**Background**
Our customers stack sacks, castings and crates on pallets, and feed heavy workpieces to machines. Hoists are too slow, and loads must often be turned as well as moved. They need a floor-standing six-axis industrial robot arm.

**Goals**
- Carry 280 kg, with the load's centre up to 200 mm in front of the tool face and 100 mm off its axis.
- Reach 2,650 mm from the vertical axis to the wrist centre, all round the column.
- Set the tool face, pointing down, anywhere from 0.2 to 2.0 m above the floor at 1.8 m from the column.
- Turn at 90°/s or more on the three main axes and 130°/s on the wrist.
- Run two shifts a day, with full payload allowed anywhere in the reach.
- Repeat a position within ±0.1 mm.

**Constraints**
- Volume: 200 a year. Build cost of the arm: at most EUR 45,000, without the cabinet.
- Mass: at most 1,400 kg. Floor footprint: at most 900 × 700 mm.
- Cells are tight behind the robot. With the arm upright, nothing that turns with the column may stand more than 400 mm behind its axis.
- Supply: our existing 400 V three-phase servo cabinet, which stands apart.
- Tools: ISO 9409-1-160-6-M10 screw and dowel pattern. Existing tools centre on a 200 mm rim.
- Environment: IP54, 0 to 45 °C.
- Safety to ISO 10218-1: the structure itself must halt the loaded arm at the ends of the main axes if control fails, and a trapped person must be freed with the drives off.
- A failed drive must be exchangeable with the robot on its floor.
- We have milling, turning, gear cutting, sheet-metal, welding and paint shops. Foundries, forges, moulders, extruders, heat treaters and printing bureaus are within reach.

---

**1. What the load asks of each axis**

The payload weighs 280 × 9.81 = 2,747 N. Its centre lies √(455² + 100²) = 466 mm from the wrist centre at worst, with the tool face 255 mm out. The links' own weight is estimated.

| Axis | Needed, N m | Motor × ratio, N m before losses | Usable rated / peak, N m |
|---|---|---|---|
| 1 | inertia about 4,000 kg m² | 35 × 143.6 = 5,030 | 3,100 / 7,800 |
| 2 | 2,747 × 2.92 + arm, about 15,000 | 48 × 312 = 14,980 | 7,000 / 17,500 |
| 3 | 2,747 × 1.78 + arm, about 6,500 | 48 × 192.75 = 9,250 | 4,900 / 12,200 |
| 4 | 2,747 × 0.466 + 75 = 1,355 | 9.55 × 187.5 = 1,790 | 1,430 / 4,290 |
| 5 | 1,355 | 9.55 × 1.5 × 144.6 = 2,070 | 1,225 / 3,060 |
| 6 | 2,747 × 0.1 = 275 | 9.55 × 1.5 × 81 = 1,160 | 890 / 2,680 |

At its peak torque axis 1 accelerates the stretched load at 7,800 / 4,000 = 2 rad/s².

**2. No balancer behind the shoulder yet**

A balancing cylinder would relieve axis 2. On a 250 mm lever it needs about 255 mm of stroke for 80° of swing, so about 400 mm of closed length with its eyes. Its rear pivot then lies 650 mm behind the shoulder. The shoulder is 200 mm ahead of the column, so the pivot stands 450 mm behind the axis, over the limit of 400. A 180 mm lever would bring the pivot to about 310 mm, with 1.4 times the force. Its room beside the harness and its pull on reducer 2's main bearing are still to be checked. This arm has no balancer yet; its rearmost turning part is motor 1's seat, at about 300 mm. Axis 2 pays for this, as the check says.

A larger reducer on axis 2 is the other cure. The 395 mm case already fills the 400 mm shoulder ring. Doubling a 102 kg unit adds about 100 kg before the castings grow, out of 160 kg in hand.

**3. Reducers that don't spend the accuracy**

One arcminute of play at axis 1 moves the wrist 0.77 mm, which rules out ordinary planetary gearboxes. All six joints use cycloidal reducers, whose main bearings also carry the joint. On axis 4 the roller main bearing takes 10,000 N m. It sees about half of that while the arm holds the load, and an estimated 9,000 N m while axis 3 gives its peak torque.

Spur gears ahead of a reducer do little harm. Axis 1 has 0.125 mm of backlash at a 146 mm radius; divided by 35.6 and carried out to 2,650 mm, that is 0.06 mm in all.

**4. Cables through the middle of axes 1 and 4**

An outside loop would have to wrap round the column over a full circle. Hollow reducers let the twelve motor cables rise through a 75 mm tube instead. Motor 1 therefore stands 182.5 mm off the axis and drives a 117-tooth centre gear with 29 teeth. Axis 4 does the same with 100 and 24 teeth. Motors 2 and 3 lie on their axes and drive their reducers directly.

**5. Wrist motors inside the forearm**

Motors behind the elbow would need two long concentric shafts through axis 4, with bevel gears at the end of each. I put motors 5 and 6 in the forearm, so only four cables cross axis 4. Each drives an 8M belt, 22 to 33 teeth. Axis 5's reducer sits at the far cheek. For axis 6 a pair of stock mitre gears turns the drive to the tool. This is the cheaper layout, and the cost aim decides it.

Both bevel shafts, sleeves and shims are alike. Motors 4 to 6 are one type, and so are 2 and 3.

**6. Links cast in sand**

At 200 a year, die-casting tools never pay, and welded boxes need jigs, stress relief and more machining. Base, turret, lower arm, elbow housing, forearm hub and wrist housing are ductile iron. The forearm and its covers are aluminium A356, because their weight acts on axes 2 and 3; iron is about 2.6 times as dense. Sand casting asks for drafted sides, rounded corners and machined seats that stand proud.

The lower arm is a box about 144 × 150 mm at its waist, with 17 mm walls and a 24 mm far wall. With the arm nearly level it bends under about 10,700 N m: 10.7 × 10⁶ × 72 / (2.5 × 10⁷) = 31 MPa. Twist from axis 1 is harder on it, so the far wall, which holds the windows, is the thick one.

**7. Ends of travel that must survive a runaway**

Rubber buffers can't take this energy in the room there is. Axes 2 and 3 use square steel tubes that rest elastically and fold once.
- Axis 2: 40 mm square, 4 mm wall, 90 mm long, at a 222 mm radius. Resting load is 15,000 / 0.222 = 68 kN. Folding at an estimated 185 kN over 55 mm takes 10.2 kJ.
- Axis 3: 3 mm wall, 44 mm long. An estimated 115 kN over 28 mm takes 3.2 kJ.
- Axis 1 turns a full circle, which a fixed lug would cut short. The turret's lug pushes a slide along a 45 mm rod in the base. After 40 mm a tube on the slide meets the trough's end, just past 180°.

**8. Keeping grease in and dust out**

O-rings seal the reducer faces and the flanges of motors 1 to 4, and lip seals guard the cable tubes and belt rooms. Stiff plates close on solid rubber. Thin plates and the long covers close on foam, which needs little force.

**Making the pieces**
- Gears: 16MnCr5, turned, hobbed, case hardened, flanks ground.
- Caps, sleeves, pulleys and cable tubes: C45, turned. Bevel shafts, tool flange and stop rod: 42CrMo4, turned.
- Plates: S235 sheet, laser cut. Harness guards: 6 mm S355, laser cut; the elbow's is also bent.
- Crash tubes: S355 tube, sawn and welded to their pads or slide.
- Bought: motors with brakes and absolute encoders, reducers, belts, mitre gears, bearings, seals, sockets.

**Assembly**
1. Bolt reducer 1 with its centre gear into the turret. Lay the stop slide and rod in the base, join the two, and screw the carrier on from below.
2. Add the cable tube and motor 1.
3. Bolt reducer 2 to the lower arm, hang both in the turret, and add motor 2.
4. Bolt reducers 3 and 4 into the elbow housing, hang it on the arm, and add motors 3 and 4.
5. Join hub and forearm on the bench and bolt them to reducer 4 through the fork's window.
6. Build the wrist on the bench with the front bevel cartridge on its shim, and slide it into the fork. Close the far cheek, add the side cartridge on its shim, and close the near cheek.
7. Draw in the finished harness through open ways. Fit the wrist motors and belts, and tension them by slotted plates.
8. Close grommets, cleats and clamps, fill with grease, close the covers, and set the zeros with gauge pins and scribed lines.

In service, motors 1 to 4 unbolt from outside, and 5 and 6 come out under the covers. Each motor holds its axis's brake, so the arm is supported first.

**Check against the brief**
- Payload: the brakes and the other five motors hold it everywhere. Motor 2 needs 15,000 / 312 = 48 N m, its whole rated torque, so holding at full stretch is to be tested, and the balancer must leave it a margin. Axis 2's brake gives 90 × 312 = 28,080 N m.
- Reach: met, 200 + 1,160 sin 80° + 1,309 = 2,651 mm. The lower arm stops 80° from upright, so links that only add up to 2,650 would miss by 18 mm.
- Working heights: met. At 1.8 m, axis 2 leans 15 to 41° forward, axis 3 uses −19 to +39° and axis 5 at most 107° of 125°.
- Speed: the drives allow 110°/s or more on the main axes and 150°/s or more on the wrist. Missed with full payload at full reach: with 15% lost in the reducer, axis 2 gives 7,500 × 0.85 / 15,000 = 0.425 rad/s, or 24°/s, continuously, and axis 3 is slowed too. At 90°/s motor 2 lifts 7,500 × 0.85 / 1.57 = 4,060 N m, so a balancer must carry at least the other 10,940, and motor 3 must give at least 6,500 × 1.57 / 0.85 = 12,000 W. Loaded wrist speed: missed continuously on axes 4 and 5, at 3,000 × 0.8 / 1,355 = 1.77 rad/s, or 101°/s; motors 4 and 5 must give at least 1,355 × 2.27 / 0.8 = 3,845 W. Short moves are to be tested.
- Two-shift duty everywhere: missed. At constant full stretch and 90°/s reducer 2 lasts about 6,000 × (7,000 / 15,000)^(10/3) = 470 hours. Axis 3 is also over its rating there, and axis 5 by 11% with the load's centre farthest out. Reducers 3 and 5 must be rated for at least 6,500 and 1,355 N m, in larger housings; the mass this adds and the balancer's must fit the 160 kg in hand.
- Fatigue: with the load swung over the robot's back, one turret corner is estimated at ±210 MPa against a limit of 160 to 180. Your brief allows that pose in every cycle, so the corner must be thickened until, with the balancer's pull added, it stays under 160 MPa with a casting's safety factor, as a break there drops the arm.
- Repeatability and IP54: to be tested. Temperature: cable currents are set for 45 °C; motors are usually rated at 40 °C, so the maker must give their torque at 45; cold starts are to be tested.
- Mass: met as drawn, 1,240 of 1,400 kg; the balancer, larger drives and thicker corner must still be weighed. Footprint: met, about 740 × 600 of 900 × 700 mm with sockets. Rear room: met without the balancer, about 300 of 400 mm.
- Supply: met for the voltage, 400 V. Can your cabinet's drives give 21, 40, 36 and three times 9.5 A, and more for the larger motors?
- Tool face: met for tools that centre on the 200 mm rim, with six M10 and the dowel hole on 160 mm. The 46 mm bore is smaller than the standard's.
- Halting the arm: to be tested by drop test. If motor 2 still pushes at its peak, speed, fall and motor bring 6.3 + 4 + 17.5 × 63 / 222 = 15.3 kJ, but its tube takes only 185 × 0.063 = 11.7 kJ. Axes 1 and 3 fall short likewise, so all these tubes must be longer, and axis 1's trough with them. Moving down, the forearm can meet the lower arm from about −83°, and folding 70% of the buffer's 44 mm at a 212 mm radius takes 8.3°. Axis 3 therefore ends at −71° and meets its buffer at −71.5°, so the fold ends at −79.8°. With a range to −80° a fast crash would end casting on casting. The longer tube folds further, so its buffer must stand earlier still and axis 3 must end sooner; by how much, with the larger elbow housing, is to be checked.
- Freeing a person: met on the main axes by a hand ratchet, whose pull is to be tested. Motors 1 to 3 have a 14 mm hexagon socket in the rear shaft end, under a rubber cap. The ratchet isn't in the model yet; it must come with the robot, and lifts the arm against the closed brake with about 90 + 48 / 0.85 = 146 N m, which is 209 N on a 700 mm bar. On the wrist met in part, by the six brake-release buttons on the base, as long as the cabinet feeds them 24 V with the drives off; for a dead cabinet that feed needs its own battery. A raised arm sinks once its brake opens, so it must be held first. ISO 10218-1 as a whole: to be tested.
- Drive exchange: met for the motors, with the arm supported, and for reducers 2 to 6 with a hoist. Missed for reducer 1, whose carrier screws go in from under the base. May the robot be lifted off its anchors for that?
- Cost: not costed, so EUR 45,000 isn't shown; reducers, motors, castings and the balancer must be quoted first. Sand castings, belts, shared motors and twin bevel cartridges serve it.

The model below doesn't have the thicker turret corner, the longer crash tubes, the balancer or the larger drives yet. The corner and the tubes hold up its release, because people could be hurt. So do the balancer and the larger drives, as your two-shift duty needs them.

design.py (build123d, millimetres) builds the pieces and their assembly, and ends with product, the parts list, where each made piece names the folder of its shop programs. Its other words: bodies: what moves as one, the first standing still; joins: how the copies of a body hold; joints: a tree, each at 0 in the pose drawn; stops: copies that meet at the end of a range; couples: gears, screws, belts and cables; followers: pushed along until they touch; cables: drawn only; order: each copy with the way it comes from, and how far; show: about six seconds of the product at work; stands: false if it is held, hung or bolted down; mounted: what a wall, door or bench holds; pushed: stays until it is moved on; carries: the load of its use; yearly: how many are made in a year; spec: the ratings, loads, sizes and flows of such a product; drives: what moves each axis; tools: tool points with their payload; unit: two parts of one bought reducer or screw. Part 1 of 4:

FILE: design.py
"""Six-axis floor robot, 280 kg payload, 2650 mm reach, in its zero pose."""

import math
from collections import namedtuple
from functools import cache

from build123d import *


# ---------------------------------------------------------------- axes
SHOULDER_X, SHOULDER_Z = -200, 580  # axis 2
ARM_LENGTH = 1160  # axis 2 to axis 3
ELBOW_RISE = 225  # axis 3 to axis 4
FOREARM_LENGTH = 1290  # axis 3 to the wrist centre
FLANGE_REACH = 255  # wrist centre to the flange face
SHOULDER = (SHOULDER_X, SHOULDER_Z)
ELBOW_Z = SHOULDER_Z + ARM_LENGTH
WRIST_X, WRIST_Z = SHOULDER_X - FOREARM_LENGTH, ELBOW_Z + ELBOW_RISE
DRAFT = math.tan(math.radians(1))
EDGE_BREAK = 0.3  # cut edges that a hand or a cable meets
PILOT_PLAY, SHAFT_PLAY, BEARING_GRIP = 0.04, 0.02, 0.02  # on the diameter: spigots (h7 in H7), keyed shafts, pressed bearing rings (N7, m5)


# ---------------------------------------------------------------- modelling aids
# A sketch across "z" has the coordinates (x, y), across "y" (x, z), across "x" (y, z).
def polar(radius, angle, centre=(0, 0)):
    return centre[0] + radius * math.cos(math.radians(angle)), centre[1] + radius * math.sin(math.radians(angle))


def circle_of(radius, count, first=0, centre=(0, 0)):
    return [polar(radius, first + 360 * k / count, centre) for k in range(count)]


def corners_of(half_u, half_v, centre=(0, 0)):
    return [(centre[0] + a * half_u, centre[1] + b * half_v) for a, b in ((1, 1), (-1, 1), (-1, -1), (1, -1))]


def point(axis, height, spot=(0, 0)):
    u, v = spot
    return {"x": (height, u, v), "y": (u, height, v), "z": (u, v, height)}[axis]


def across(axis, height):
    return {"x": Plane.YZ.offset(height), "y": Plane.XZ.offset(-height), "z": Plane.XY.offset(height)}[axis]


def facing(axis, height, spot=(0, 0), way=1):
    """A place whose z runs along the axis (way 1) or against it (-1)."""
    return Location(Plane(point(axis, height, spot), x_dir=(0, 1, 0) if axis == "x" else (1, 0, 0), z_dir=point(axis, way)))


def outline(*corners):
    """A polygon; a third number rounds that corner."""
    area = sum(a[0] * b[1] - a[1] * b[0] for a, b in zip(corners, corners[1:] + corners[:1]))
    with BuildSketch() as sketch:
        Polygon(*[c[:2] for c in corners[:: 1 if area > 0 else -1]], align=None)
        for u, v, radius in [c for c in corners if len(c) > 2 and c[2]]:
            fillet(sketch.vertices().sort_by_distance((u, v, 0))[0], radius)
    return sketch.sketch


def discs(diameter, *spots):
    with BuildSketch() as sketch:
        with Locations(*(spots or [(0, 0)])):
            Circle(diameter / 2)
    return sketch.sketch


def pads(width, height, *spots, radius=0, angle=0):
    with BuildSketch() as sketch:
        with Locations(*(spots or [(0, 0)])):
            RectangleRounded(width, height, radius, angle) if radius else Rectangle(width, height, angle)
    return sketch.sketch


def prism(sketch, axis, start, end, mode=Mode.ADD):
    return extrude(across(axis, start) * sketch, abs(end - start), dir=point(axis, 1 if end > start else -1), mode=mode)


def lofted(axis, *sections, ruled=True, mode=Mode.ADD):
    """Through (height, sketch) sections."""
    return loft([(across(axis, height) * sketch).face() for height, sketch in sections], ruled=ruled, mode=mode)


def turned(profile, axis="z", centre=(0, 0), mode=Mode.ADD):
    """Revolves a profile of (radius, height) corners; its seam lies at the back, or underneath."""
    out, way = Vector((0, 1, 0) if axis == "z" else (0, 0, -1)), Vector(point(axis, 1))
    origin = point(axis, 0, centre)
    return revolve(Plane(origin, x_dir=out, z_dir=out.cross(way)) * outline(*profile), Axis(origin, way), mode=mode)


def places(axis, height, spots, way=1):
    return [facing(axis, height, spot, way) for spot in spots]


def raised(spots, height):
    return [spot * Pos(0, 0, height) for spot in spots]


PITCH = {3: 0.5, 4: 0.7, 5: 0.8, 6: 1, 8: 1.25, 10: 1.5, 12: 1.75, 14: 2, 16: 2, 20: 2.5}
TAP_DRILL = {3: 2.5, 4: 3.3, 5: 4.2, 6: 5, 8: 6.8, 10: 8.5, 12: 10.2, 14: 12, 16: 14, 20: 17.5}
CLEAR = {3: 3.4, 4: 4.5, 5: 5.5, 6: 6.6, 8: 9, 10: 11, 12: 13.5, 14: 15.5, 16: 17.5, 20: 22}
HEAD = {3: 5.5, 4: 7, 5: 8.5, 6: 10, 8: 13, 10: 16, 12: 18, 14: 21, 16: 24}  # ISO 4762
# kind: drill, blind (drilled, to its point), ream (blind), ream through, tap (blind), tap through, counterbore or countersink. Each place lies on the mouth, with its z out of the metal.
Holes = namedtuple("Holes", "kind size depth places")
# A machined bore from its mouth to its floor, with a lead-in chamfer.
Seat = namedtuple("Seat", "diameter axis mouth floor centre lead", defaults=((0, 0), 1))


def drill_depth(holes):
    """How deep the drill goes, at its full diameter, before a blind hole is tapped or reamed."""
    return holes.depth + (2.5 * PITCH[holes.size] if holes.kind == "tap" else 0.6)


def drill_size(holes):
    return TAP_DRILL[holes.size] if holes.kind.startswith("tap") else holes.size - 0.15 * holes.kind.startswith("ream")


def drilled(*groups):
    tools = []
    for holes in groups:
        r, deep = holes.size / 2, holes.depth
        if holes.kind in ("tap", "ream"):
            core, end = drill_size(holes) / 2, drill_depth(holes)
            wall = [(r, 0.6), (r, -deep), (core, -deep), (core, -end), (0, -end - 0.6 * core)]
        elif holes.kind == "blind":
            wall = [(r, 0.6), (r, -deep), (0, -deep - 0.6 * r)]
        elif holes.kind == "countersink":
            wall = [(r + 1.5, 1.5), (0, -r)]
        else:
            wall = [(r, 3 if holes.kind == "counterbore" else 0.6), (r, -deep), (0, -deep)]
        tool = turned([(0, wall[0][1]), *wall], mode=Mode.PRIVATE)
        tools += [place * tool for place in holes.places]
    if tools:
        add(tools, mode=Mode.SUBTRACT)


def bored(*seats):
    tools = []
    for d, axis, mouth, floor, centre, lead in seats:
        way = 1 if floor > mouth else -1
        rim = [(d / 2 + lead + 0.5, mouth - 0.5 * way), (d / 2, mouth + lead * way)] if lead else [(d / 2, mouth - 0.5 * way)]
        tools.append(turned([(0, mouth - 0.5 * way), *rim, (d / 2, floor), (0, floor)], axis, centre, Mode.PRIVATE))
    add(tools, mode=Mode.SUBTRACT)


# A zero line: a V groove in a face that looks against the axis.
Scribe = namedtuple("Scribe", "axis height start end")
SCRIBE_DEEP = 1


def scribed(*lines):
    for axis, height, start, end in lines:
        tip, reach = height + SCRIBE_DEEP, 2 * SCRIBE_DEEP
        first, last = Vector(point(axis, tip, start)), Vector(point(axis, tip, end))
        extrude(Plane(first, x_dir=point(axis, -1), z_dir=last - first) * outline((0, 0), (reach, -reach), (reach, reach)), (last - first).length, mode=Mode.SUBTRACT)
        turned([(0, tip), (reach, tip - reach), (0, tip - reach)], axis, end, Mode.SUBTRACT)


def female(holes):
    """The tapped holes of a bought part."""
    return [{"male": False, "d": holes.size, "pitch": PITCH[holes.size], "from": tuple(spot.position), "to": tuple((spot * Pos(0, 0, -holes.depth)).position)} for spot in holes.places]


# ---------------------------------------------------------------- end stops and zero gauges
# Axis 3 ends at -71, so that its buffer can fold by 8.3 degrees before the forearm meets the lower arm, at -83.
RANGES = {1: (-180, 180), 2: (-80, 60), 3: (-71, 95), 4: (-210, 210), 5: (-125, 125), 6: (-360, 360)}
OVERRUN = 0.5  # degrees from the end of a range to its buffer
# A buffer is a square steel tube under a striking pad. It bears the loaded arm at rest without a set; in a crash it folds up to 70% of its length, and is then renewed.
# On axis 2 it rests under 70 kN and folds at 185: that takes the 6.3 kJ of the stretched arm with its payload at full speed, and the 4 kJ of its fall, in 55 of its 63 of stroke.
# On axis 3 it rests under 33 kN and folds at 115: that takes 2.3 and 0.9 kJ in 28 of its 31.
STOP_SIDE, STOP_CORNER, STOP_PAD_T, STOP_SCREW = 40, 6, 6, 8
STOP_TUBES = {2: (4, 90), 3: (3, 44)}  # wall and length
# A buffer's face lies on a ray from its axis, and a lug of the next link strikes it flat. side: 1 if its seat lies counterclockwise of that ray.
Buffer = namedtuple("Buffer", "axis centre y radius angle side")
ARM_TOP = (0, ARM_LENGTH)
STRIKERS = {"forward": 173.5, "back": 17, "down": 174, "up": 82}  # the lugs' faces
BUFFERS = {
    "forward": Buffer(2, SHOULDER, 146, 222, STRIKERS["forward"] - RANGES[2][0] + OVERRUN, 1),
    "back": Buffer(2, SHOULDER, 146, 222, STRIKERS["back"] - RANGES[2][1] - OVERRUN, -1),
    "down": Buffer(3, ARM_TOP, 110, 212, STRIKERS["down"] - RANGES[3][0] + OVERRUN, 1),
    "up": Buffer(3, ARM_TOP, 142, 214, STRIKERS["up"] - RANGES[3][1] - OVERRUN, -1),
}


def buffer_seat(name, radius):
    axis, centre, _, _, angle, side = BUFFERS[name]
    return polar(STOP_TUBES[axis][1] + STOP_PAD_T, angle + 90 * side, polar(radius, angle, centre))


def buffer_place(name):
    _, _, y, radius, angle, side = BUFFERS[name]
    return Location(Plane(point("y", y, buffer_seat(name, radius)), x_dir=(0, 1, 0), z_dir=point("y", 0, polar(1, angle - 90 * side))))


# Axis 1 turns a full circle, so its stop is a slide on a rod in the base, which the turret's nose lug pushes along from either side
# Just past 180 degrees one of the slide's two tubes meets the end of its trough. It folds at 160 kN, and takes the 8.7 kJ of the stretched arm with its payload at full speed in 54 of its 58 of stroke.
NOSE_Y = (-9, 45)  # the lug's faces
ROD_AT, ROD_D, ROD_END, ROD_PIN = (278, 150), 45, 176, (25, 16)  # x and z of its axis; its far end; diameter and length of the pin at its near end
SLIDE_SIZE, SLIDE_Z = (60, 58), (118, 187)
FINGER_T, FINGER_TIP, FINGER_TOP = 22, (232, 284), 214
SLIDE_TUBE, SLIDE_TRAVEL = (52, 3, 80), 40  # outside, wall and length; free travel to each side
TROUGH_WIDTH, TROUGH_END, FOLD_ROOM = 63, SLIDE_SIZE[1] / 2 + SLIDE_TUBE[2] + SLIDE_TRAVEL, 76
ROD_SCREW, ROD_SCREW_AT, ROD_SCREW_Z = 12, (ROD_AT[0], 163), 188
# At the zero of axes 1 to 3 a gauge pin passes through an ear of one link into the other
GAUGE_D, GAUGE_EAR = 8, 26
GAUGES = {1: (241, 80), 2: (220, 286), 3: (215, -45)}  # radius, angle


def gauge_ear(axis, root):
    """From that radius out round the pin."""
    radius, angle = GAUGES[axis]
    with BuildSketch() as ear:
        with Locations(polar((root + radius) / 2, angle)):
            SlotCenterToCenter(radius - root, GAUGE_EAR, angle)
    return ear.sketch


# ---------------------------------------------------------------- the castings' outer bodies
BASE_R, BASE_H, FOOT_H, FOOT_R, POCKET_R = 296, 150, 35, 328, 254
FOOT_ANGLES = (135, 225)
BOX_END, BOX_H = 410, 185
HATCH_Y, HATCH_Z, HATCH_PAD = 240, 55, (144, 92)  # seat and middle of the battery hatch
BOX_PAD, GAUGE1_Z, CROWN_Z = (377, -103), 160, 142


def sector(inner, outer, middle, half, radius):
    with BuildSketch() as sketch:
        Circle(outer)
        Circle(inner, mode=Mode.SUBTRACT)
        Polygon((0, 0), polar(2 * outer, middle - half), polar(2 * outer, middle + half), align=None, mode=Mode.INTERSECT)
        fillet(sketch.vertices(), radius)
    return sketch.sketch


def box_section(half):
    return outline((-half, 0), (half, 0), (half - 4, BOX_H, 58), (4 - half, BOX_H, 58))


def rear_pocket(side, grow):
    return outline(*[(x, side * y, r) for x, y, r in ((182 + grow, 290, 0), (136 - grow, 212 - grow, 14), (226, 146 - grow, 30), (286 + grow, 204, 0), (320 + grow, 290, 0))])


def round_new_edges(builder, radius, above):
    """Rounds the edges that the last cut has left on the outside, where they rise above that height."""
    fillet(builder.edges(Select.NEW).filter_by(lambda edge: edge.bounding_box().max.Z > above), radius)


def cut_rear_pockets(builder, blend):
    for side in (-1, 1):
        lofted("z", (-5, rear_pocket(side, -1)), (BOX_H + 5, rear_pocket(side, 4)), mode=Mode.SUBTRACT)
        round_new_edges(builder, blend, 5)


@cache
def base_body():
    with BuildPart() as pocket:
        extrude(across("z", BASE_H) * sector(POCKET_R - 6, 400, 0, 17.8, 28), BASE_H - FOOT_H, dir=(0, 0, -1), taper=3)
        fillet(pocket.faces().sort_by(Axis.Z)[0].edges(), 5)
    with BuildPart() as foot:
        extrude(sector(230, FOOT_R, 0, 14.3, 20), FOOT_H, taper=2)
        fillet(foot.faces().sort_by(Axis.Z)[-1].edges(), 3)
    with BuildPart() as drum:
        turned([(0, 0), (BASE_R, 0), (BASE_R - 5, 96, 80), (232, BASE_H - 2, 10), (222, BASE_H), (0, BASE_H)])
        for angle in FOOT_ANGLES:
            add(Rot(0, 0, angle) * pocket.part, mode=Mode.SUBTRACT)
            round_new_edges(drum, 4, 0)
        for side in (-1, 1):
            lofted("y", *[(side * y, outline((-half, -10), (half, -10), (half, top, 28), (-half, top, 28))) for y, half, top in ((HATCH_Y - 5, 91, 128), (BASE_R + 5, 122, 136))], mode=Mode.SUBTRACT)
            round_new_edges(drum, 4, 5)
        cut_rear_pockets(drum, 4)
    with BuildPart() as box:
        lofted("x", (150, box_section(216)), (BOX_END, box_section(198)))
        fillet(box.faces().sort_by(Axis.X)[-1].edges().sort_by(Axis.Z)[1:], 2)
        cut_rear_pockets(box, 3)
    with BuildPart() as hatch_pad:
        prism(pads(*HATCH_PAD, (0, HATCH_Z), radius=4), "y", 8 - HATCH_Y, -HATCH_Y)
        fillet(hatch_pad.faces().sort_by(Axis.Y)[0].edges(), 1)
    with BuildPart() as base:
        add([drum.part, box.part])
        apron = [(112, 262), (165, 246), (282, 218), (330, 198)]
        lofted("z", *[(z, outline(*[(x, y - inset) for x, y in apron], *[(x, inset - y) for x, y in apron[::-1]])) for z, inset in ((0, 0), (FOOT_H, 1))])
        turned([(0, CROWN_Z), (225, CROWN_Z, 3), (232, BOX_H + 5), (0, BOX_H + 5)], mode=Mode.SUBTRACT)  # the ring sunk in the crown, and room for the turret
        add([Rot(0, 0, angle) * foot.part for angle in FOOT_ANGLES])
        add(hatch_pad.part)
        lofted("z", (BOX_H - 5, pads(62, 26, BOX_PAD, radius=8)), (BOX_H + 8, pads(60, 24, BOX_PAD, radius=7)))
        lofted("z", (BOX_H - 12, discs(25, ROD_SCREW_AT)), (ROD_SCREW_Z, discs(24, ROD_SCREW_AT)))
        lofted("z", (BASE_H - 16, discs(24, polar(*GAUGES[1]))), (GAUGE1_Z, discs(22, polar(*GAUGES[1]))))
    return base.part


DRUM_R, DRUM_Z, TABLE_R, TABLE_Z, DECK_Z = 218, 214, 232, 312, 342
RING_R, RING_Y = 200, 4
WEB_BACK, WEB_FRONT, MOTOR2_Y = -52, -78, -88  # faces of the web that carries reducer 2
WEB_BLEND, WEB_RIB, HEEL_BLEND, HEEL_END = 60, (43, 60), 16, -140
MOTOR1_OFFSET, MOTOR1_ANGLE, MOTOR1_Z = 182.5, -18, 360
MOTOR1 = polar(MOTOR1_OFFSET, MOTOR1_ANGLE)
MOTOR1_TURN = MOTOR1_ANGLE + 45
STOP2_Y = (118, 168)
EAR1_Z, GLAND_Z = (FINGER_TOP + 5, 237), 354  # the gauge ear; the boss for the harness grommet
NECK = [(-72, -212), (-30, -240), (18, -256), (70, -243), (122, -208)]  # under the ring: y, x of its front
NECK_TOP, NECK_BLEND = 372, 45  # beyond the ring, where it passes under reducer 2
CRADLE_R, CRADLE_BLEND = 206, 12  # the room that this blend leaves round the reducer's case
# The cup's rear wall is thickened toward its foot, behind the rim. Rows: y, x of its face, z of its foot and of its knee, and where it runs out in the wall
HEEL = [
    (-30, 58, 338, 356, (55, 360)), (WEB_BACK + 6, 59, GLAND_Z, 374, (55, 384)), (-90, 67, GLAND_Z, 432, (29, 530)),
    (HEEL_END + 1, 67, GLAND_Z, 432, (29, 530)), (-185, 64, 326, 384, (45, 450)), (-214, 57, 306, 330, (55, 345)),
]
CLAMP_PAD, CLAMP1 = (88, 26), (24, 100, 396)


def cup_section(inset, pinch=0):
    """The turret's cup: the shoulder ring, drawn down and back to the table."""
    first, last = polar(RING_R - inset, 75, SHOULDER), polar(RING_R - inset, 222, SHOULDER)
    heel, toe = (62 - inset, 320 + inset), (46 - inset, 303 + inset)
    with BuildSketch() as sketch:
        with BuildLine():
            ThreePointArc(first, polar(RING_R - inset, 150, SHOULDER), last)
            Spline(last, (-200 + inset / 2, 347 + inset * 0.9), (-90, 312 + inset), toe, tangents=[polar(1, 312), (1, 0)])
            TangentArc(toe, heel, tangent=(1, 0))
            Spline(heel, (58 - inset, 420), (37 - inset - pinch / 3, 526), polar(RING_R - inset - pinch, 30, SHOULDER), first, tangents=[(0, 1), polar(1, 165)])
        make_face()
    return sketch.sketch


def deck_blend(wall, radius):
    """Leads a wall into the raised part of the deck, tangent to both"""
    with BuildSketch() as blend:
        add(pads(radius + 10, radius + 10, (wall + radius / 2 - 5, GLAND_Z + radius / 2 - 5)))
        add(discs(2 * radius, (wall + radius, GLAND_Z + radius)), mode=Mode.SUBTRACT)
    return blend.sketch


def heel_section(face, foot, knee, tip):
    """Its blend runs along the raised deck, and out down a ramp at each end."""
    inner, outer, low = tip[0] - 5, face + HEEL_BLEND + 5, 285
    return outline((inner, low), (outer, low), (outer, foot), (face, foot, HEEL_BLEND), (face, knee), tip, (inner, tip[1]))


def turret_neck_section(x):
    return outline((x, 278), (x - 2, 306, 60), (x - 40, NECK_TOP, 100), (x - 106, 440, 40), (x - 106, 470), (SHOULDER_X, 470), (-150, NECK_TOP), (-120, 278))


@cache
def turret_neck():
    """Its front runs up into the ring, which it holds against the torque of axis 1."""
    with BuildPart() as neck:
        lofted("y", *[(y, turret_neck_section(x)) for y, x in NECK], ruled=False)
        prism(outline((RING_Y, NECK_TOP, NECK_BLEND), (130, NECK_TOP), (130, SHOULDER_Z), (RING_Y, SHOULDER_Z)), "x", -400, -110, Mode.SUBTRACT)
        turned([(0, RING_Y), (CRADLE_R, RING_Y, CRADLE_BLEND), (CRADLE_R, 130), (0, 130)], "y", SHOULDER, Mode.SUBTRACT)
    return neck.part


def motor1_pad():
    return pads(178, 178, MOTOR1, radius=24, angle=MOTOR1_TURN)


def motor2_pad():
    return pads(184, 184, SHOULDER, radius=37)


@cache
def turret_body():
    with BuildPart() as turret:
        lofted("y", (RING_Y, cup_section(0)), (-240, cup_section(4, 22)))
        prism(outline((-109, 830), (-234, 280), (-300, 280), (-300, 830)), "x", -450, 100, Mode.SUBTRACT)  # the slanted rim
        fillet(turret.faces().sort_by(Axis.Y)[0].edges(), 3)
        prism(pads(280, 320, (-15, 490)) - discs(2 * RING_R - 8, SHOULDER), "y", WEB_BACK, RING_Y + 1, Mode.SUBTRACT)  # room for the harness
        prism(outline((-30, WEB_BACK - 8), (-30, -20), (30, 20), (90, 20), (130, HEEL_END), (50, HEEL_END), (50, WEB_BACK - 8)), "z", TABLE_Z - 2, GLAND_Z)  # the deck is raised under the web's rear corner
        prism(deck_blend(WEB_BACK, WEB_BLEND), "x", *WEB_RIB)  # this corner carries the pull of the whole arm
        lofted("y", *[(y, heel_section(*sizes)) for y, *sizes in HEEL])
        turned([(0, DRUM_Z), (DRUM_R, DRUM_Z), (DRUM_R, 276), (TABLE_R, 280), (TABLE_R, TABLE_Z, 4), (0, TABLE_Z)])
        prism(outline((-110, -60), (70, -60), (76, -205, 10), (200, -150, 60), (235, 40, 40), (60, 120, 40), (-110, 60, 40)), "z", 300, DECK_Z)
        prism(pads(186, 186, MOTOR1, radius=34, angle=MOTOR1_TURN), "z", 284, DECK_Z - 6)
        prism(motor1_pad(), "z", 300, MOTOR1_Z)
        turned([(0, 240), (36, 240), (56, 256), (58, 290), (0, 290)], centre=MOTOR1)  # over the pinion
        prism(outline((-150, -70), (-100, -70), (-100, -40), (-150, -40)), "z", 300, DECK_Z)
        prism(pads(36, 80, (-86, -212), (122, -212), radius=2), "z", 268, TABLE_Z + 2)  # tooling lugs on the table's rim
        prism(outline((-276, 190, 2), (-226, 190, 16), (-221, DRUM_Z + 1), (-200, DRUM_Z + 1), (-200, 290), (-258, 290), (-258, 226, 12), (-276, 224, 2)), "y", *NOSE_Y)  # nose lug
        prism(outline((-240, NOSE_Y[0]), (-221, NOSE_Y[0], 14), (-212, -34), (-196, 84), (-218, 62, 40), (-250, NOSE_Y[1])), "z", FINGER_TOP + 5, 290)  # its blends into the drum
        prism(outline((-60, 712), (-34, 721), (68, 646, 4), (68, 596), (30, 520), (-20, 560)), "y", -70, WEB_BACK)
        prism(outline((-50, 700), (34, 642, 8), (34, 560, 8), (-20, 540)), "y", WEB_BACK, RING_Y)  # boss for the harness guard
        back, forward = [buffer_seat("back", radius) for radius in (290, 182)], [buffer_seat("forward", radius) for radius in (182, 252)]
        prism(outline(*back, *forward, (-232, 320, 10), (-190, 250, 20), (-120, 226), (-70, 290)), "y", *STOP2_Y)  # stop lug
        add(turret_neck())
        prism(pads(*CLAMP_PAD, CLAMP1[:2], radius=6), "z", 300, CLAMP1[2])  # stand for the harness clamp
        turned([(0, DECK_Z - 1), (56, DECK_Z - 1), (54, GLAND_Z, 3), (0, GLAND_Z)])
        prism(gauge_ear(1, DRUM_R - 10), "z", *EAR1_Z)
    return turret.part


@cache
def turret_recess():
    with BuildPart() as recess:
        lofted("y", (WEB_FRONT, cup_section(15, 8)), (-245, cup_section(11, 22)))
        turned([(0, 290), (260, 290), (260, 315), (222, 316), (80, 352), (0, 352)], mode=Mode.SUBTRACT)
        lofted("y", (WEB_FRONT + 1, pads(186, 186, SHOULDER, radius=38)), (MOTOR2_Y, motor2_pad()), mode=Mode.SUBTRACT)
        prism(discs(20, (-104, WEB_FRONT - 4)), "z", 330, 378, Mode.SUBTRACT)  # grease boss
    return recess.part


# The lower arm has its origin on axis 2. Rows: z, half width, y of the rim flange, how far that stands out.
ARM_ROWS = [(210, 125, 203, 40), (290, 102, 226, 37), (405, 82, 243, 32), (530, 72, 250, 26), (670, 72, 249, 21), (810, 81, 242, 18), (935, 98, 234, 16), (1040, 121, 228, 14)]
HUB2_R, HUB3_R, HUB2_Y, HUB3_Y = 198, 146, 80, 94
HUB2_FACE_R = HUB2_R - 1.5
RIM_T = 16
LUG_R, LUG2_Y, LUG3_Y, EAR2_Y = 236, (125, 168), (120, 164), (172, 188)  # stop lugs and gauge ear
ARM_CLAMPS = [(228, 200), (258, 880)]  # y, z of the pads for the harness clamps; the upper one leaves the loop over the elbow room to bend


def arm_section(grow, rim=0):
    low, high = polar(HUB2_R + grow + 26 * rim, 27), polar(HUB3_R + grow + 12 * rim, -13, (0, ARM_LENGTH))
    with BuildSketch() as sketch:
        with BuildLine():
            flank = Spline(low, *[(half + grow + out * rim, z) for z, half, _, out in ARM_ROWS], high, tangents=[polar(1, 117), polar(1, 77)])
            mirror(flank, Plane.YZ)
            ThreePointArc(high, (0, ARM_LENGTH + HUB3_R + grow + 12 * rim), (-high[0], high[1]))
            ThreePointArc(low, (0, -HUB2_R - grow - 26 * rim), (-low[0], low[1]))
        make_face()
    return sketch.sketch


def arm_side(near, far, bowed=False):
    """The arm from the front, between its near face and its bowed far face, each shifted in y."""
    bow = [(174, -260), (174, -100), (176, 40), (186, 135)] + [(y, z) for z, _, y, _ in ARM_ROWS] + [(224, ARM_LENGTH), (222, ARM_LENGTH + 200)]
    with BuildSketch() as sketch:
        with BuildLine():
            back = Spline(*[(y + far, z) for y, z in bow])
            front = Spline(*[(y + near, z) for y, z in bow]) if bowed else Polyline((88 + near, -260), (88 + near, 0), (153 + near, ARM_LENGTH + 200))
            Line(back @ 0, front @ 0)
            Line(back @ 1, front @ 1)
        make_face()
    return sketch.sketch


@cache
def arm_body():
    with BuildPart() as rim:
        prism(arm_section(0, rim=1), "y", 160, 290)
        prism(pads(500, 300, (0, -90)), "y", 150, 300, Mode.SUBTRACT)
        prism(arm_side(0, RIM_T - 2, bowed=True), "x", -300, 300, Mode.INTERSECT)
    with BuildPart() as lug:  # stop lug under the elbow, running out into the near face
        prism(Pos(*ARM_TOP) * sector(188, LUG_R, 273, 19, 2), "y", 88, 145)
        prism(outline(*[buffer_seat("down", radius) for radius in (170, 250)], *[polar(radius, 245, ARM_TOP) for radius in (250, 170)]), "y", 80, 150, Mode.SUBTRACT)
        prism(outline((-14, 80), (-14, 88), (30, 100, 80), (100, 140), (120, 80)), "z", 880, 1000, Mode.SUBTRACT)
    with BuildPart() as boss:  # round boss at the foot
        prism(outline((-160, 10), (-200, 2, 20), (-274, 40, 42), (-252, 124, 42), (-150, 104)), "y", 178, 210)
        fillet(boss.edges().filter_by(Axis.Y, reverse=True), 8)
    with BuildPart() as arm:
        lofted("y", (HUB2_Y, arm_section(0)), (280, arm_section(200 * DRAFT)))
        prism(arm_side(0, RIM_T), "x", -300, 300, Mode.INTERSECT)
        fillet(arm.faces().filter_by(GeomType.PLANE).sort_by(SortBy.AREA)[-1].edges().sort_by(SortBy.LENGTH)[-2:], 5)
        add(rim.part)
        turned([(0, HUB2_Y), (HUB2_FACE_R, HUB2_Y), (HUB2_R - 1, 110), (0, 110)], "y")
        turned([(0, HUB3_Y), (HUB3_R - 6, HUB3_Y), (HUB3_R - 4, 160), (0, 160)], "y", (0, ARM_LENGTH))
        add(boss.part)
        prism(outline(polar(170, STRIKERS["forward"]), polar(LUG_R, STRIKERS["forward"]), (-226, 80, 20), (-172, 118, 90), (-140, 190), (-105, 194), (-100, 100)), "y", *LUG2_Y)  # stop lug
        prism(outline(polar(170, STRIKERS["back"]), polar(LUG_R, STRIKERS["back"]), (*polar(LUG_R, STRIKERS["back"] + 10), 20), polar(190, STRIKERS["back"] + 38)), "y", *LUG2_Y)  # rear stop lugs
        prism(outline(buffer_seat("up", 125), buffer_seat("up", LUG_R), (*polar(LUG_R, -50, ARM_TOP), 12), polar(135, -66, ARM_TOP)), "y", *LUG3_Y)
        prism(gauge_ear(2, HUB2_R - 8), "y", *EAR2_Y)
        add(lug.part)
        lofted("z", *[(z, outline((-24, 110), (-24, 86, 2), (0, 86), (34, 104), (34, 110))) for z in (192, 230)])  # zero lug
        for y, z in ARM_CLAMPS:
            prism(pads(*CLAMP_PAD, (0, z), radius=4), "y", y - 20, y)
    return arm.part


# The elbow housing has its origin on axis 3.
BARREL3_R, BARREL3_Y, BARREL4_R = 183, 85, 152
BARREL4_FRONT, BARREL4_BACK, MOTOR4_X, MOTOR4_OFFSET = -350, -228, -207, 93
RECESS3_Y, MOTOR3_Y = -70, -96
AXIS4 = (0, ELBOW_RISE)
MOTOR4 = (0, ELBOW_RISE + MOTOR4_OFFSET)
EAR3_Y = (62, BARREL3_Y - 1)
ELBOW_MARK, GUARD3_PAD, GUARD3_Y = (BARREL4_FRONT + 11, ELBOW_RISE), (-300, ELBOW_RISE), 156
LOAD_PAD3, EYE4, EYE4_Z = (-3, -44), (-310, 130), 344
STRIKER3_R, STRIKER3_SPAN = (195, 234), 28
# Cleats hold the cables of motor 3: two on the far web, clear of the arm's hub and lug, and two on the barrel's back
CLEAT_T, CLEAT_PITCH, CLEAT_SCREW, CLEAT_PAD = 16, 16, 29, (44, 22)  # along the cables; from the power cable to the encoder cable and to the screw
WEB_CLEATS, WEB_CLEAT_R, BACK_CLEATS, BACK_CLEAT_ANGLE = (118, 74), 172, (-16, -88), 8
CLEAT_SEATS = [
    *[Location(Plane(point("y", BARREL3_Y + 1, polar(WEB_CLEAT_R, angle)), x_dir=point("y", 0, polar(1, angle)), z_dir=(0, 1, 0))) for angle in WEB_CLEATS],
    *[Location(Plane(point("y", y, polar(BARREL3_R + 3, BACK_CLEAT_ANGLE)), x_dir=point("y", 0, polar(1, BACK_CLEAT_ANGLE + 90)), z_dir=point("y", 0, polar(1, BACK_CLEAT_ANGLE)))) for y in BACK_CLEATS],
]


def neck_section(inset):
    with BuildSketch() as sketch:
        with BuildLine():
            side = Spline((-151 + 0.2 * inset, 215), (-144.5 + 0.6 * inset, 170), (-132 + inset, 115), (-125 + inset, 50), (-119 + inset, -20), (-106 + inset, -110), (-86 + inset, -190))
            Polyline(side @ 1, (BARREL3_Y, -190), (BARREL3_Y, 215), side @ 0)
        make_face()
    return sketch.sketch


def elbow_profile(throat):
    """From the side: the barrel of axis 3, the throat that sweeps forward into the barrel of axis 4 at that height, and the deck."""
    front = polar(BARREL3_R, 181)
    with BuildSketch() as sketch:
        with BuildLine():
            Bezier(front, (-184, 0.6 * throat), (-215, throat), (-340, throat + 3))
            deck = ThreePointArc((-150, BARREL3_R), (-196, 197), (BARREL4_BACK + 2, 240))
            Polyline((-340, throat + 3), (-340, 240), deck @ 1)
            Line(deck @ 0, (0, BARREL3_R))
            ThreePointArc((0, BARREL3_R), polar(BARREL3_R, -45), front)
        make_face()
    return sketch.sketch


THROAT = [(-160, 190), (-120, 135), (-80, 98), (-40, 81), (0, 76), (40, 81), (80, 98), (120, 135)]  # y, height


def motor3_pad():
    return pads(180, 180, radius=26)


def motor4_pad():
    return pads(108, 106, MOTOR4, radius=8)


@cache
def elbow_body():
    with BuildPart() as striker:  # upper stop lug
        prism(sector(*STRIKER3_R, STRIKERS["up"] + STRIKER3_SPAN / 2, STRIKER3_SPAN / 2, 2), "y", BARREL3_Y - 12, LUG3_Y[1])
        prism(outline((-30, LUG3_Y[1] + 1), (-82, BARREL3_Y), (-100, BARREL3_Y), (-100, LUG3_Y[1] + 1)), "z", 170, 250, Mode.SUBTRACT)
    with BuildPart() as elbow:
        lofted("x", (-345, neck_section(14)), (-215, neck_section(0)), (200, neck_section(0)))
        lofted("y", *[(y, elbow_profile(high)) for y, high in THROAT], ruled=False, mode=Mode.INTERSECT)
        fillet(elbow.edges().filter_by(lambda edge: edge.bounding_box().max.Y < -60 and (edge @ 0.5).X > -213 and (edge @ 0.5).Z < 200), 4)
        with BuildPart() as barrel:
            turned([(0, BARREL4_FRONT), (BARREL4_R, BARREL4_FRONT, 2), (BARREL4_R, -200), (0, -200)], "x", AXIS4)
            prism(outline((-190, 60), (-190, 195), (-212, 218, 30), (-262, 385), (-150, 385), (-150, 60)), "y", -200, 200, Mode.SUBTRACT)
        prism(motor4_pad(), "x", -262, MOTOR4_X)
        prism(pads(150, 120, (0, 240), radius=30), "x", -262, BARREL4_BACK + 3)
        prism(pads(24, 116, (-306, 0), radius=2), "z", 340, ELBOW_RISE + BARREL4_R + 3)
        prism(pads(32, 200, (-260, 0), radius=2), "z", 322, MOTOR4[1] + 51)  # cross bar before motor 4
        prism(outline((-235, 150), (-235, 250), (5, 246, 40), (62, 217, 90), (150, 100), (0, 100)), "y", BARREL3_Y - 16, BARREL3_Y - 1)  # far web
        lofted("y", (34, outline((-88, 160), (-88, 212), (28, 212), (76, 160))), (BARREL3_Y - 15, outline((-88, 160), (-88, 244), (0, 243), (84, 158))))  # its buttress
        prism(outline((-196, 300), (-190, 194, 12), (-92, 194, 12), (-80, 300)), "y", BARREL3_Y - 24, BARREL3_Y + 1, Mode.SUBTRACT)  # notch for the harness
        prism(pads(24, 120, LOAD_PAD3, radius=3), "z", 170, BARREL3_R + 8)
        prism(outline(polar(170, STRIKERS["down"]), polar(206, STRIKERS["down"]), (-205, 58, 22), (-170, 66)), "y", 20, 80)  # stop lug
        prism(outline(polar(190, STRIKERS["down"]), polar(LUG_R, STRIKERS["down"]), (-232, 72, 12), (-200, 90), (-185, 50)), "y", 70, 128)
        add(striker.part)
        for seat in CLEAT_SEATS:
            extrude(Plane(seat) * pads(*CLEAT_PAD, (CLEAT_PITCH, 0), radius=3), -11)
        lofted("z", (290, discs(38, EYE4)), (EYE4_Z, discs(36, EYE4)))  # boss for a lifting eye
        prism(gauge_ear(3, BARREL3_R + 1), "y", *EAR3_Y)
        prism(pads(14, 30, ELBOW_MARK, radius=2), "y", -BARREL4_R - 3, -140)  # zero marks
        prism(pads(14, 30, (ELBOW_MARK[0], 0), radius=2), "z", 360, ELBOW_RISE + BARREL4_R + 3)
        prism(pads(60, 76, GUARD3_PAD, radius=5), "y", 130, GUARD3_Y)  # pad for the harness guard
    return elbow.part


@cache
def elbow_recess():
    with BuildPart() as recess:
        turned([(0, RECESS3_Y), (156, RECESS3_Y, 14), (171, -98), (172, -160), (0, -160)], "y", (-1, -3))
        lofted("y", (RECESS3_Y + 1, pads(182, 182, radius=27)), (MOTOR3_Y, motor3_pad()), mode=Mode.SUBTRACT)
    return recess.part


# The forearm and the wrist have their origin at the wrist centre.
ROOT_X, ROOT_R = 860, 147.5
SEAT_Y, BOSS_Y, CHEEK_Y, FORK_X = 160, {-1: 102, 1: 122}, 125, 238  # cover seat, near and far pivot boss, inner faces of the cheeks, end of the gap
COVER_LENGTH, TIP_R = 648, 113  # between the centres of its round ends
WAIST = [(150, 110), (350, 106), (520, 109)]
FOREARM_PADS = (344, 612)


def cheek_section(inset=0, front=0, rear=0):
    """The forearm's side, and its cover: round at both ends, with a slight waist. front and rear draw the ends in further."""
    high, a, b = TIP_R - inset, front, COVER_LENGTH - rear
    with BuildSketch() as sketch:
        with BuildLine():
            top = Spline((a, high), *[(a + (b - a) * x / COVER_LENGTH, z - inset) for x, z in WAIST], (b, high), tangents=[(1, 0), (1, 0)])
            mirror(top, Plane.XZ)
            ThreePointArc((a, high), (a - high, 0), (a, -high))
            ThreePointArc((b, high), (b + high, 0), (b, -high))
        make_face()
    return sketch.sketch


@cache
def forearm_body():
    with BuildSketch() as root:
        with BuildLine():
            flare = Spline((560, 92), (640, 109), (705, 124), (755, 134), (805, 143), (ROOT_X, ROOT_R))
            Polyline(flare @ 1, (ROOT_X, 0), (560, 0), flare @ 0)
        make_face()
    with BuildPart() as forearm:
        lofted("y", (-SEAT_Y, cheek_section()), (0, cheek_section(-3)), (SEAT_Y, cheek_section()))
        revolve(Rot(-90, 0, 0) * root.sketch, Axis.X)
        prism(outline((-150, -CHEEK_Y), (FORK_X, -CHEEK_Y, 30), (FORK_X, CHEEK_Y, 30), (-150, CHEEK_Y)), "z", -150, 150, Mode.SUBTRACT)
        fillet(forearm.edges(Select.NEW), 1.5)
        for side in (-1, 1):
            prism(discs(2 * TIP_R - 8), "y", side * BOSS_Y[side], side * (CHEEK_Y + 2))
        for x in FOREARM_PADS:
            extrude(across("z", 100) * pads(38, 144, (x, 0)), 22, taper=3)
        prism(pads(12, 30, (ROOT_X - 8, 0), radius=2), "y", -ROOT_R - 3, -135)  # zero marks
        prism(pads(14, 30, (-CHEEK_Y - 10, 0), radius=2), "x", -TIP_R - 2, -100)
    return forearm.part


COVER_ROWS = [(0, 0, 0, 0), (10, 1.5, 0, 0), (21, 7, 2, 3), (30, 17, 5, 12), (36, 30, 9, 24), (38, 38, 11, 30)]  # height, inset, front, rear
GASKET = 1


def panel_section(inset):
    return outline((-72 + 2 * inset, -76 + inset, 44 - 1.6 * inset), (690 - 6 * inset, -76 + inset, 40), (690 - 6 * inset, 76 - inset, 40), (12 + 1.4 * inset, 76 - inset, 130), (-72 + 2 * inset, -12 - inset / 3, 30))


@cache
def cover_body():
    """The near cover."""
    seat = SEAT_Y + GASKET
    with BuildPart() as cover:
        lofted("y", *[(-seat - high, cheek_section(*row)) for high, *row in COVER_ROWS], ruled=False)
        lofted("y", (-seat - 20, panel_section(-3.5)), (-seat - 34, panel_section(-3)), (-seat - 45, panel_section(12)))
    return cover.part


BARREL6_R, BARREL6_FRONT, BARREL6_BACK, WRIST_Y = 121, -162, -118, 99
FLANGE5_Y, WRIST_MARK = 93.5, -140  # the seat of reducer 5
NEAR_FLANGE_R, FAR_FLANGE_R = 96, 111


@cache
def wrist_body():
    with BuildPart() as wrist:
        turned([(0, BARREL6_FRONT), (BARREL6_R, BARREL6_FRONT), (BARREL6_R, BARREL6_BACK, 4), (96, BARREL6_BACK + 3), (66, -70), (60, 0), (0, 0)], "x")
        turned([(0, -WRIST_Y), (NEAR_FLANGE_R, -WRIST_Y), (NEAR_FLANGE_R, -88), (64, -86), (62, 24), (78, 28), (99, 58), (101, 66), (FAR_FLANGE_R, 68), (FAR_FLANGE_R, FLANGE5_Y), (0, FLANGE5_Y)], "y")
        for y, high, back in ((-60, 88, 80), (24, 102, 98)):  # near and far rib
            prism(outline((-122, high + 7), (-106, high, 20), (back, back, back - 4), (back, -back, back - 4), (-106, -high, 20), (-122, -high - 7)), "y", y, y + 11)
        prism(pads(14, 30, (WRIST_MARK, 0), radius=2), "y", -BARREL6_R - 3, -110)  # zero marks
        prism(pads(14, 30, (BARREL6_FRONT + 9, 0), radius=2), "z", 110, BARREL6_R + 3)
    return wrist.part


# ---------------------------------------------------------------- reducers (bought)
# z = 0 is the carrier's output face. nose, flange and spigot are the case's steps: (diameter, z where each begins); it ends at "end".
Reducer = namedtuple("Reducer", "name kg ratio carrier length bore nose flange spigot end case_m case_spots out_m out_spots dowel")
SHOULDER_ANGLES = [side * (first + 12 * k) for side in (1, -1) for first in (11, 109) for k in range(6)]
CASE1_TURN = 16
CARRIER5_SPOTS, OUTLET5 = [spot for k, spot in enumerate(circle_of(53, 14)) if k % 7], (-53, 0)  # the dowel and the grease way take two places
OUTLET5_RING = 14  # the grease way lies among the screws, so it has an O-ring of its own
REDUCERS = {
    1: Reducer("hollow cycloidal reducer size 320C 35.6:1", 80, 35.6, 300, 140, 120, (370, 12), (436, 63), (340, 109), 140, 14, circle_of(204, 16, CASE1_TURN), 16, circle_of(118, 18, 10), (90, 0)),
    2: Reducer("cycloidal reducer size 700N with a first stage for 312:1", 102, 312, 310, 165, 60, (345, 14), (395, 72), (340, 132), 162, 12, circle_of(184.5, 40), 16, [polar(137, a) for a in SHOULDER_ANGLES], (137, 0)),
    3: Reducer("cycloidal reducer size 500N 192.75:1", 57, 192.75, 245, 138, 60, (280, 12), (325, 45), (280, 85), 135, 12, circle_of(152, 24, 7.5), 16, circle_of(100, 18, 10), (78, 0)),
    4: Reducer("hollow cycloidal reducer of frame 288, 45:1, 2000 Nm, roller main bearing 10000 Nm", 38, 45, 224, 112, 92, (256, 17), (288, 70), (252, 92), 110, 8, circle_of(136, 24), 12, circle_of(66, 12, 15), (66, 0)),
    5: Reducer("cycloidal reducer size 125N 145.61:1", 14, 145.61, 140, 76, 32, (221, 8), (221, 8), (182, 28), 56, 8, circle_of(101, 16, 11.25), 10, CARRIER5_SPOTS, (53, 0)),
    6: Reducer("cycloidal reducer size 160N 81:1", 22, 81, 160, 88, 32, (238, 9), (238, 9), (180, 65), 88, 8, circle_of(109, 16, 11.25), 10, circle_of(60, 10, 18), (45, 0)),
}
THROUGH_BOLTED = (6,)  # its carrier screws pass through from the input side
CASE_SUNK = 9  # heads of the case screws of reducers 5 and 6
HEAD_SUNK = 10
CORD, CORD_GROOVE = 3, (4.2, 2.5)  # O-ring cord; width and depth of its groove
FLANGE_SPIGOT, FLANGE_BODY = 180, 24  # the tool flange's pilot in the output collar of reducer 6
RING6_SPOTS = circle_of(110, 4, 45)


def face_ring(axis):
    """Bore of the O-ring on a carrier's face: it parts the grease from every hole that leads outside."""
    return {1: 130, 2: 230, 3: 110, 4: 100, 5: 50, 6: 140}[axis]


def spigot_ring(axis):
    """Bore and height of the O-ring on the step of a case that enters its casting."""
    diameter, z = REDUCERS[axis].spigot
    return round(diameter - 2 * CORD_GROOVE[1], 1), z + 10


def face_groove(bore, z=0, way=1, centre=(0, 0)):
    middle, (wide, deep) = (bore + CORD) / 2, CORD_GROOVE
    turned([(middle - wide / 2, z), (middle + wide / 2, z), (middle + wide / 2, z + way * deep), (middle - wide / 2, z + way * deep)], centre=centre, mode=Mode.SUBTRACT)


def ring_groove(bore, z):
    wide = CORD_GROOVE[0]
    turned([(bore / 2, z - wide / 2), (bore / 2 + 4, z - wide / 2), (bore / 2 + 4, z + wide / 2), (bore / 2, z + wide / 2)], mode=Mode.SUBTRACT)


def disc_pack(unit, play):
    """The cycloid discs between the main bearings, as the profile of one collar."""
    r, wide = unit.carrier / 2 + play, (unit.carrier + min(unit.nose[0], unit.spigot[0])) / 4 + play
    return [(r, 0.3 * unit.length - play), (wide, 0.3 * unit.length - play), (wide, 0.65 * unit.length + play), (r, 0.65 * unit.length + play)]


def carrier_threads(axis):
    unit = REDUCERS[axis]
    return Holes("tap", unit.out_m, 2 * unit.out_m, places("z", 0, unit.out_spots, -1))


RING6_THREADS = Holes("tap", 3, 9, places("z", REDUCERS[6].nose[1], RING6_SPOTS, -1))

def make_reducer_case(axis):
    unit = REDUCERS[axis]
    (nose, z0), (flange, z1), (spigot, z2), bore = unit.nose, unit.flange, unit.spigot, (unit.carrier + PILOT_PLAY) / 2
    nose, spigot = nose - PILOT_PLAY, spigot - PILOT_PLAY
    steps = [(nose / 2 - 1, z0), (nose / 2, z0 + 1), (nose / 2, z1), (flange / 2, z1)] if z0 < z1 else [(flange / 2, z1)]
    with BuildPart() as case:
        turned([(bore, z0), *steps, (flange / 2, z2), (spigot / 2, z2), (spigot / 2, unit.end - 1), (spigot / 2 - 1, unit.end), (bore, unit.end), *disc_pack(unit, PILOT_PLAY / 2)[::-1]])
        ring_groove(*spigot_ring(axis))
        drilled(Holes("drill", CLEAR[unit.case_m], z2 - z1, places("z", z1, unit.case_spots, -1)))
        if axis == 1:  # scallops between the bolts
            scallop = prism(pads(28, 46, (flange / 2 + 2, 0), radius=7), "z", z1 - 1, z2 - 10, Mode.PRIVATE)
            with PolarLocations(0, 16, CASE1_TURN + 11.25):
                add(scallop, mode=Mode.SUBTRACT)
        if axis in (2, 5):  # end cover behind the planet gears, with holes for the grease
            turned([(0, unit.length + 1), (bore + 1, unit.length + 1), (bore + 1, unit.end - 1), (bore + 4, unit.end - 1), (bore + 4, unit.length + 4), (0, unit.length + 4)])
            prism(discs(24, *circle_of(110 if axis == 2 else 32, 4)), "z", unit.length + 0.5, unit.length + 5, Mode.SUBTRACT)
        if axis in (5, 6):
            drilled(Holes("counterbore", 14, CASE_SUNK, places("z", z1, unit.case_spots, -1)))
        if axis == 6:
            drilled(RING6_THREADS)
    return case.part


def make_reducer_carrier(axis):
    unit = REDUCERS[axis]
    r, bore = (unit.carrier - PILOT_PLAY) / 2, unit.bore / 2 + 0.04
    with BuildPart() as carrier:
        turned([(bore, 0), (r - 1, 0), (r, 1), *disc_pack(unit, -PILOT_PLAY / 2), (r, unit.length), (bore, unit.length)])
        if axis == 6:  # output collar round the tool flange
            turned([(r - 5, 0), (FLANGE_SPIGOT / 2, 0), (FLANGE_SPIGOT / 2, 0.5 - FLANGE_BODY), (98, 0.5 - FLANGE_BODY), (98, -1), (96, -1), (96, 1), (98, 1), (98, 6), (r - 5, 6)])
        if axis == 5:  # the bore in which the tail bearing floats, and the way out for old grease
            bored(Seat(BEARINGS["6003"][1], "z", 0, unit.length, lead=0.5))
            drilled(Holes("drill", 8, unit.length, [facing("z", 0, OUTLET5, -1)]))
            face_groove(OUTLET5_RING, centre=OUTLET5)
        face_groove(face_ring(axis))
        drilled(head_hole(facing("z", 0, unit.dowel, -1)))
        if axis in THROUGH_BOLTED:
            backs = places("z", unit.length, unit.out_spots)
            drilled(Holes("drill", CLEAR[unit.out_m], unit.length, backs), Holes("counterbore", 17, HEAD_SUNK, backs))
        else:
            drilled(carrier_threads(axis))
    return carrier.part


# Keys to DIN 6885 A: shaft, width, height, depth in the shaft, depth in the hub.
Key = namedtuple("Key", "shaft width height sunk hub")
KEY35, KEY20, KEY19 = Key(35, 10, 8, 5, 3.3), Key(20, 6, 6, 3.5, 2.8), Key(19, 6, 6, 3.5, 2.8)


def hub_keyway(key, start, end):
    reach = key.shaft / 2 + key.hub
    prism(pads(reach, key.width, (reach / 2, 0)), "z", start, end, Mode.SUBTRACT)


def key_outline(key, length, middle):
    with BuildSketch() as sketch:
        with Locations((0, middle)):
            SlotOverall(length, key.width, rotation=90)
    return sketch.sketch


def shaft_keyway(key, length, middle):
    prism(key_outline(key, length, middle), "x", key.shaft / 2 - key.sunk, key.shaft / 2 + 1, Mode.SUBTRACT)


@cache
def make_key(key, length):
    """It lies on the +x side of a shaft along z, with its middle at z = 0."""
    with BuildPart() as piece:
        prism(key_outline(key, length, 0), "x", key.shaft / 2 - key.sunk, key.shaft / 2 - key.sunk + key.height)
    return piece.part


INPUT_WEB = 85  # where the draw screw bears in the input gears of axes 2 and 3


def make_input_gear(length):
    """Sun pinion of reducer 2 or 3; its teeth aren't drawn."""
    with BuildPart() as gear:
        turned([(17.5, 0), (29, 0), (29, INPUT_WEB), (20, INPUT_WEB + 8), (20, length - 26), (29, length - 24), (29, length), (10, length), (10, INPUT_WEB), (6.75, INPUT_WEB), (6.75, 69), (17.5, 69)])
        hub_keyway(KEY35, 0, 69)
    return gear.part


CARRIER5_Y, PULLEY_Y, SHAFT_END = 121.5, 149, 186  # from the forearm's middle: face of reducer 5, whose case turns with the wrist, start of the driven pulleys' hubs, and end of their shafts
END_THREAD = Holes("tap", 6, 18, [Pos(0, 0, SHAFT_END)])
WRIST_KEY, OUTER_KEY_Z = 28, 170.5  # length and middle; at the motors' peak torque its flanks bear 80 MPa
INPUT6_BORE, INPUT6_WEB = 56, 68  # depth of the input gear's bore, and where its draw screw bears
TAIL_Y, TAIL_GRIP = (45.5, 55.5), 0.01  # the inner bearing of input shaft 5, on a k5 seat


def make_wrist_input_gear():
    """Sun pinion of reducer 6, on the bevel shaft."""
    with BuildPart() as gear:
        turned([(10, 0), (15.5, 0), (15.5, 80), (5.5, 80), (5.5, INPUT6_WEB), (3.3, INPUT6_WEB), (3.3, INPUT6_BORE), (10, INPUT6_BORE)])
        hub_keyway(KEY20, 0, INPUT6_BORE)
    return gear.part


def make_wrist_input_shaft():
    """Sun pinion and shaft of reducer 5, between two bearings; z is the distance from the forearm's middle."""
    end, tail = (KEY20.shaft - SHAFT_PLAY) / 2, (BEARINGS["6003"][0] + TAIL_GRIP) / 2
    with BuildPart() as shaft:
        turned([(0, TAIL_Y[0]), (tail - 0.5, TAIL_Y[0]), (tail, TAIL_Y[0] + 0.5), (tail, TAIL_Y[1]), (10.5, TAIL_Y[1]), (10.5, 102), (16, 108), (16, 130), (15, 130), (15, PULLEY_Y - 13), (14.5, PULLEY_Y - 12),
                (12.5, PULLEY_Y - 12), (12.5, PULLEY_Y - 0.5), (end, PULLEY_Y - 0.5), (end, SHAFT_END), (0, SHAFT_END)])
        shaft_keyway(KEY20, WRIST_KEY, OUTER_KEY_Z)
        drilled(END_THREAD)
    return shaft.part


# Centre gears of the hollow reducers; z = 0 is the face toward the reducer. hub: its bearing's bore, and where that begins and ends.
Wheel = namedtuple("Wheel", "module teeth width bore pilot screw spots hub shoulder")
WHEELS = {1: Wheel(2.5, 117, 28, 90, 160, 8, circle_of(68, 8), (100, 37, 50), 106), 4: Wheel(1.5, 100, 18, 63, 112, 5, circle_of(47, 6), (70, 26, 36), 74)}
WHEEL_Z = {1: 157, 4: 131}  # from the carrier's output face
PILOT_DEEP = 3


def sleeve_threads(axis):
    return Holes("tap through", WHEELS[axis].screw, 17, places("z", PILOT_DEEP, WHEELS[axis].spots))


def make_sun_sleeve(axis):
    """Hollow sun pinion of reducer 1 or 4, with a flange for the centre gear."""
    unit, wheel = REDUCERS[axis], WHEELS[axis]
    pilot = (wheel.pilot - PILOT_PLAY) / 2
    with BuildPart() as sleeve:
        turned([(wheel.bore / 2, -75), (unit.bore / 2, -75), (unit.bore / 2, -14), (pilot, -14), (pilot, PILOT_DEEP), (wheel.bore / 2, PILOT_DEEP)])
        drilled(sleeve_threads(axis))
    return sleeve.part


# ---------------------------------------------------------------- servo motors (bought)
# z = 0 is the flange face, the shaft points to -z and the sockets to +y. Stator bore
Frame = namedtuple("Frame", "side flange spigot screw spots ring key collar shaft key_length thread")
LARGE = Frame(176, 20, 114.3, 12, circle_of(100, 4, 45), 126, KEY35, (40, 12), 79, 56, 12)
SMALL = Frame(100, 12, 95, 8, circle_of(57.5, 4, 45), 95, KEY19, (24, 8), 50, 32, 6)
MOTOR_LENGTH = {1: 217, 2: 257, 3: 257, 4: 198, 5: 198, 6: 198}
BRAKE_LENGTH, ENCODER_LENGTH = 62, 43
RATCHET_SOCKET, RATCHET_HOLE, RATCHET_WALL = 14, 24, 4  # hexagon in the rear end of a large motor's shaft, for a hand ratchet; the hole over it, and the wall that this pierces
SMALL_STATOR, SMALL_BRAKE = 136, 176  # where they end


def key_middle(frame):
    return -(frame.collar[1] + frame.shaft) / 2


def rotor_thread(frame):
    return Holes("tap", frame.thread, 2.5 * frame.thread + 4, [facing("z", -frame.shaft, way=-1)])


def rotor_room(journal, core, start, end):
    turned([(0, -5), (journal, -5), (journal, start), (core, start), (core, end), (journal, end), (journal, 400), (0, 400)], mode=Mode.SUBTRACT)


@cache
def make_large_stator(length):
    end, spigot = length - ENCODER_LENGTH - BRAKE_LENGTH, (LARGE.spigot - PILOT_PLAY) / 2
    with BuildPart() as stator:
        prism(pads(LARGE.side, LARGE.side, radius=24), "z", 0, LARGE.flange)
        turned([(0, -3.2), (spigot - 0.6, -3.2), (spigot, -2.6), (spigot, 1), (82, 1), (82, end), (0, end)])
        for width, height, spots in ((15, 26, corners_of(42, 75)), (26, 15, corners_of(75, 42))):  # ribs beside the corners
            prism(pads(width, height, *spots, radius=2), "z", LARGE.flange, end - 12)
        prism(pads(170, 84), "z", end - 22, end - 15)
        prism(discs(8, *corners_of(40, 88), *corners_of(88, 40)), "z", LARGE.flange + 6, end, Mode.SUBTRACT)  # a groove along each rib
        rotor_room(20.04, 50, 24, end - 8)
        face_groove(LARGE.ring)
        drilled(Holes("drill", CLEAR[LARGE.screw], LARGE.flange, places("z", LARGE.flange, LARGE.spots)))
    return stator.part


POWER_SOCKET, SIGNAL_SOCKET = (100, 19), (88, 58)  # y of each seat, and z from the brake's front
SMALL_SOCKETS = (112, 155)  # z of the power and the encoder plug
POWER_NOSE, SIGNAL_NOSE, NOSE_DEEP = (18, 14), (11, 20), 6  # neither plug enters the other's socket


def socket_mouth(nose, y, z):
    prism(pads(nose[0] + 0.1, nose[1] + 0.1, (0, z), radius=2), "y", y - NOSE_DEEP, y + 1, Mode.SUBTRACT)


@cache
def make_large_brake():
    with BuildPart() as brake:
        turned([(0, 0), (82, 0), (82, 16), (85, 18), (85, BRAKE_LENGTH, 3), (0, BRAKE_LENGTH)])
        flute = prism(pads(10, 4.4, (85, 0)), "z", 16, BRAKE_LENGTH - 4, Mode.PRIVATE)
        add([Rot(0, 0, middle + 6 * k) * flute for middle in (0, 180, 270) for k in range(-5, 6)], mode=Mode.SUBTRACT)
        prism(pads(50, 30, (0, 85), radius=3), "z", 0, 38)  # power socket
        prism(pads(34, 34, (0, 71), radius=3), "z", 44, BRAKE_LENGTH + 10)  # encoder socket
        bosses = circle_of(72, 4, 45)
        prism(discs(15, *bosses) + pads(8, 26, (-68, 0), (68, 0), radius=2) + pads(30, 8, (0, -72), radius=2), "z", BRAKE_LENGTH, BRAKE_LENGTH + 4)
        prism(discs(11, *bosses) - discs(8.5, *bosses) + discs(4, *bosses), "z", BRAKE_LENGTH + 1, BRAKE_LENGTH + 4, Mode.SUBTRACT)  # the tie screws' heads
        prism(pads(6, 22, (-34, 52), (34, 52), radius=2), "z", BRAKE_LENGTH, BRAKE_LENGTH + 6)  # guards beside the encoder's lead
        rotor_room(20.5, 62, 20, 34)
        socket_mouth(POWER_NOSE, *POWER_SOCKET)
        socket_mouth(SIGNAL_NOSE, *SIGNAL_SOCKET)
    return brake.part


@cache
def make_large_encoder():
    with BuildPart() as encoder:
        inside = ENCODER_LENGTH - RATCHET_WALL
        turned([(RATCHET_HOLE / 2, inside), (15, inside), (15, 0), (48, 0), (48, 13), (37, 15), (37, ENCODER_LENGTH, 3), (RATCHET_HOLE / 2, ENCODER_LENGTH)])
        prism(pads(22, 16, (0, 38), radius=2), "z", 14, ENCODER_LENGTH - 1)
        prism(pads(104, 64, radius=8) - discs(60), "z", 0, 9)  # foot, with its screws
        prism(discs(7, *corners_of(46, 25)), "z", 9, 12)
        prism(pads(100, 12, radius=2) - discs(60), "z", 9, 17)  # ribs between them
    return encoder.part


@cache
def make_large_rotor(length):
    end, shaft = length - ENCODER_LENGTH - BRAKE_LENGTH, (KEY35.shaft - SHAFT_PLAY) / 2
    with BuildPart() as rotor:
        turned([(0, -79), (shaft - 1, -79), (shaft, -78), (shaft, -12), (20, -12), (20, 24.05), (49, 24.05), (49, end - 8.05), (20, end - 8.05), (20, end + 21), (60, end + 21), (60, end + 33),
                (12, end + 33), (12, length - 18), (0, length - 18)])
        shaft_keyway(KEY35, LARGE.key_length, key_middle(LARGE))
        drilled(rotor_thread(LARGE))
        with BuildSketch() as socket:
            RegularPolygon(RATCHET_SOCKET / 2, 6, major_radius=False)
        prism(socket.sketch, "z", length - 18, length - 34, Mode.SUBTRACT)
    return rotor.part


def small_section():
    with BuildSketch() as sketch:
        Rectangle(SMALL.side, SMALL.side)
        with Locations(*corners_of(47, 47)):
            RectangleRounded(30, 30, 5, mode=Mode.SUBTRACT)
        with Locations(*corners_of(SMALL.side / 2, 32)):  # a step along each flank
            Rectangle(5, 10, mode=Mode.SUBTRACT)
    return sketch.sketch
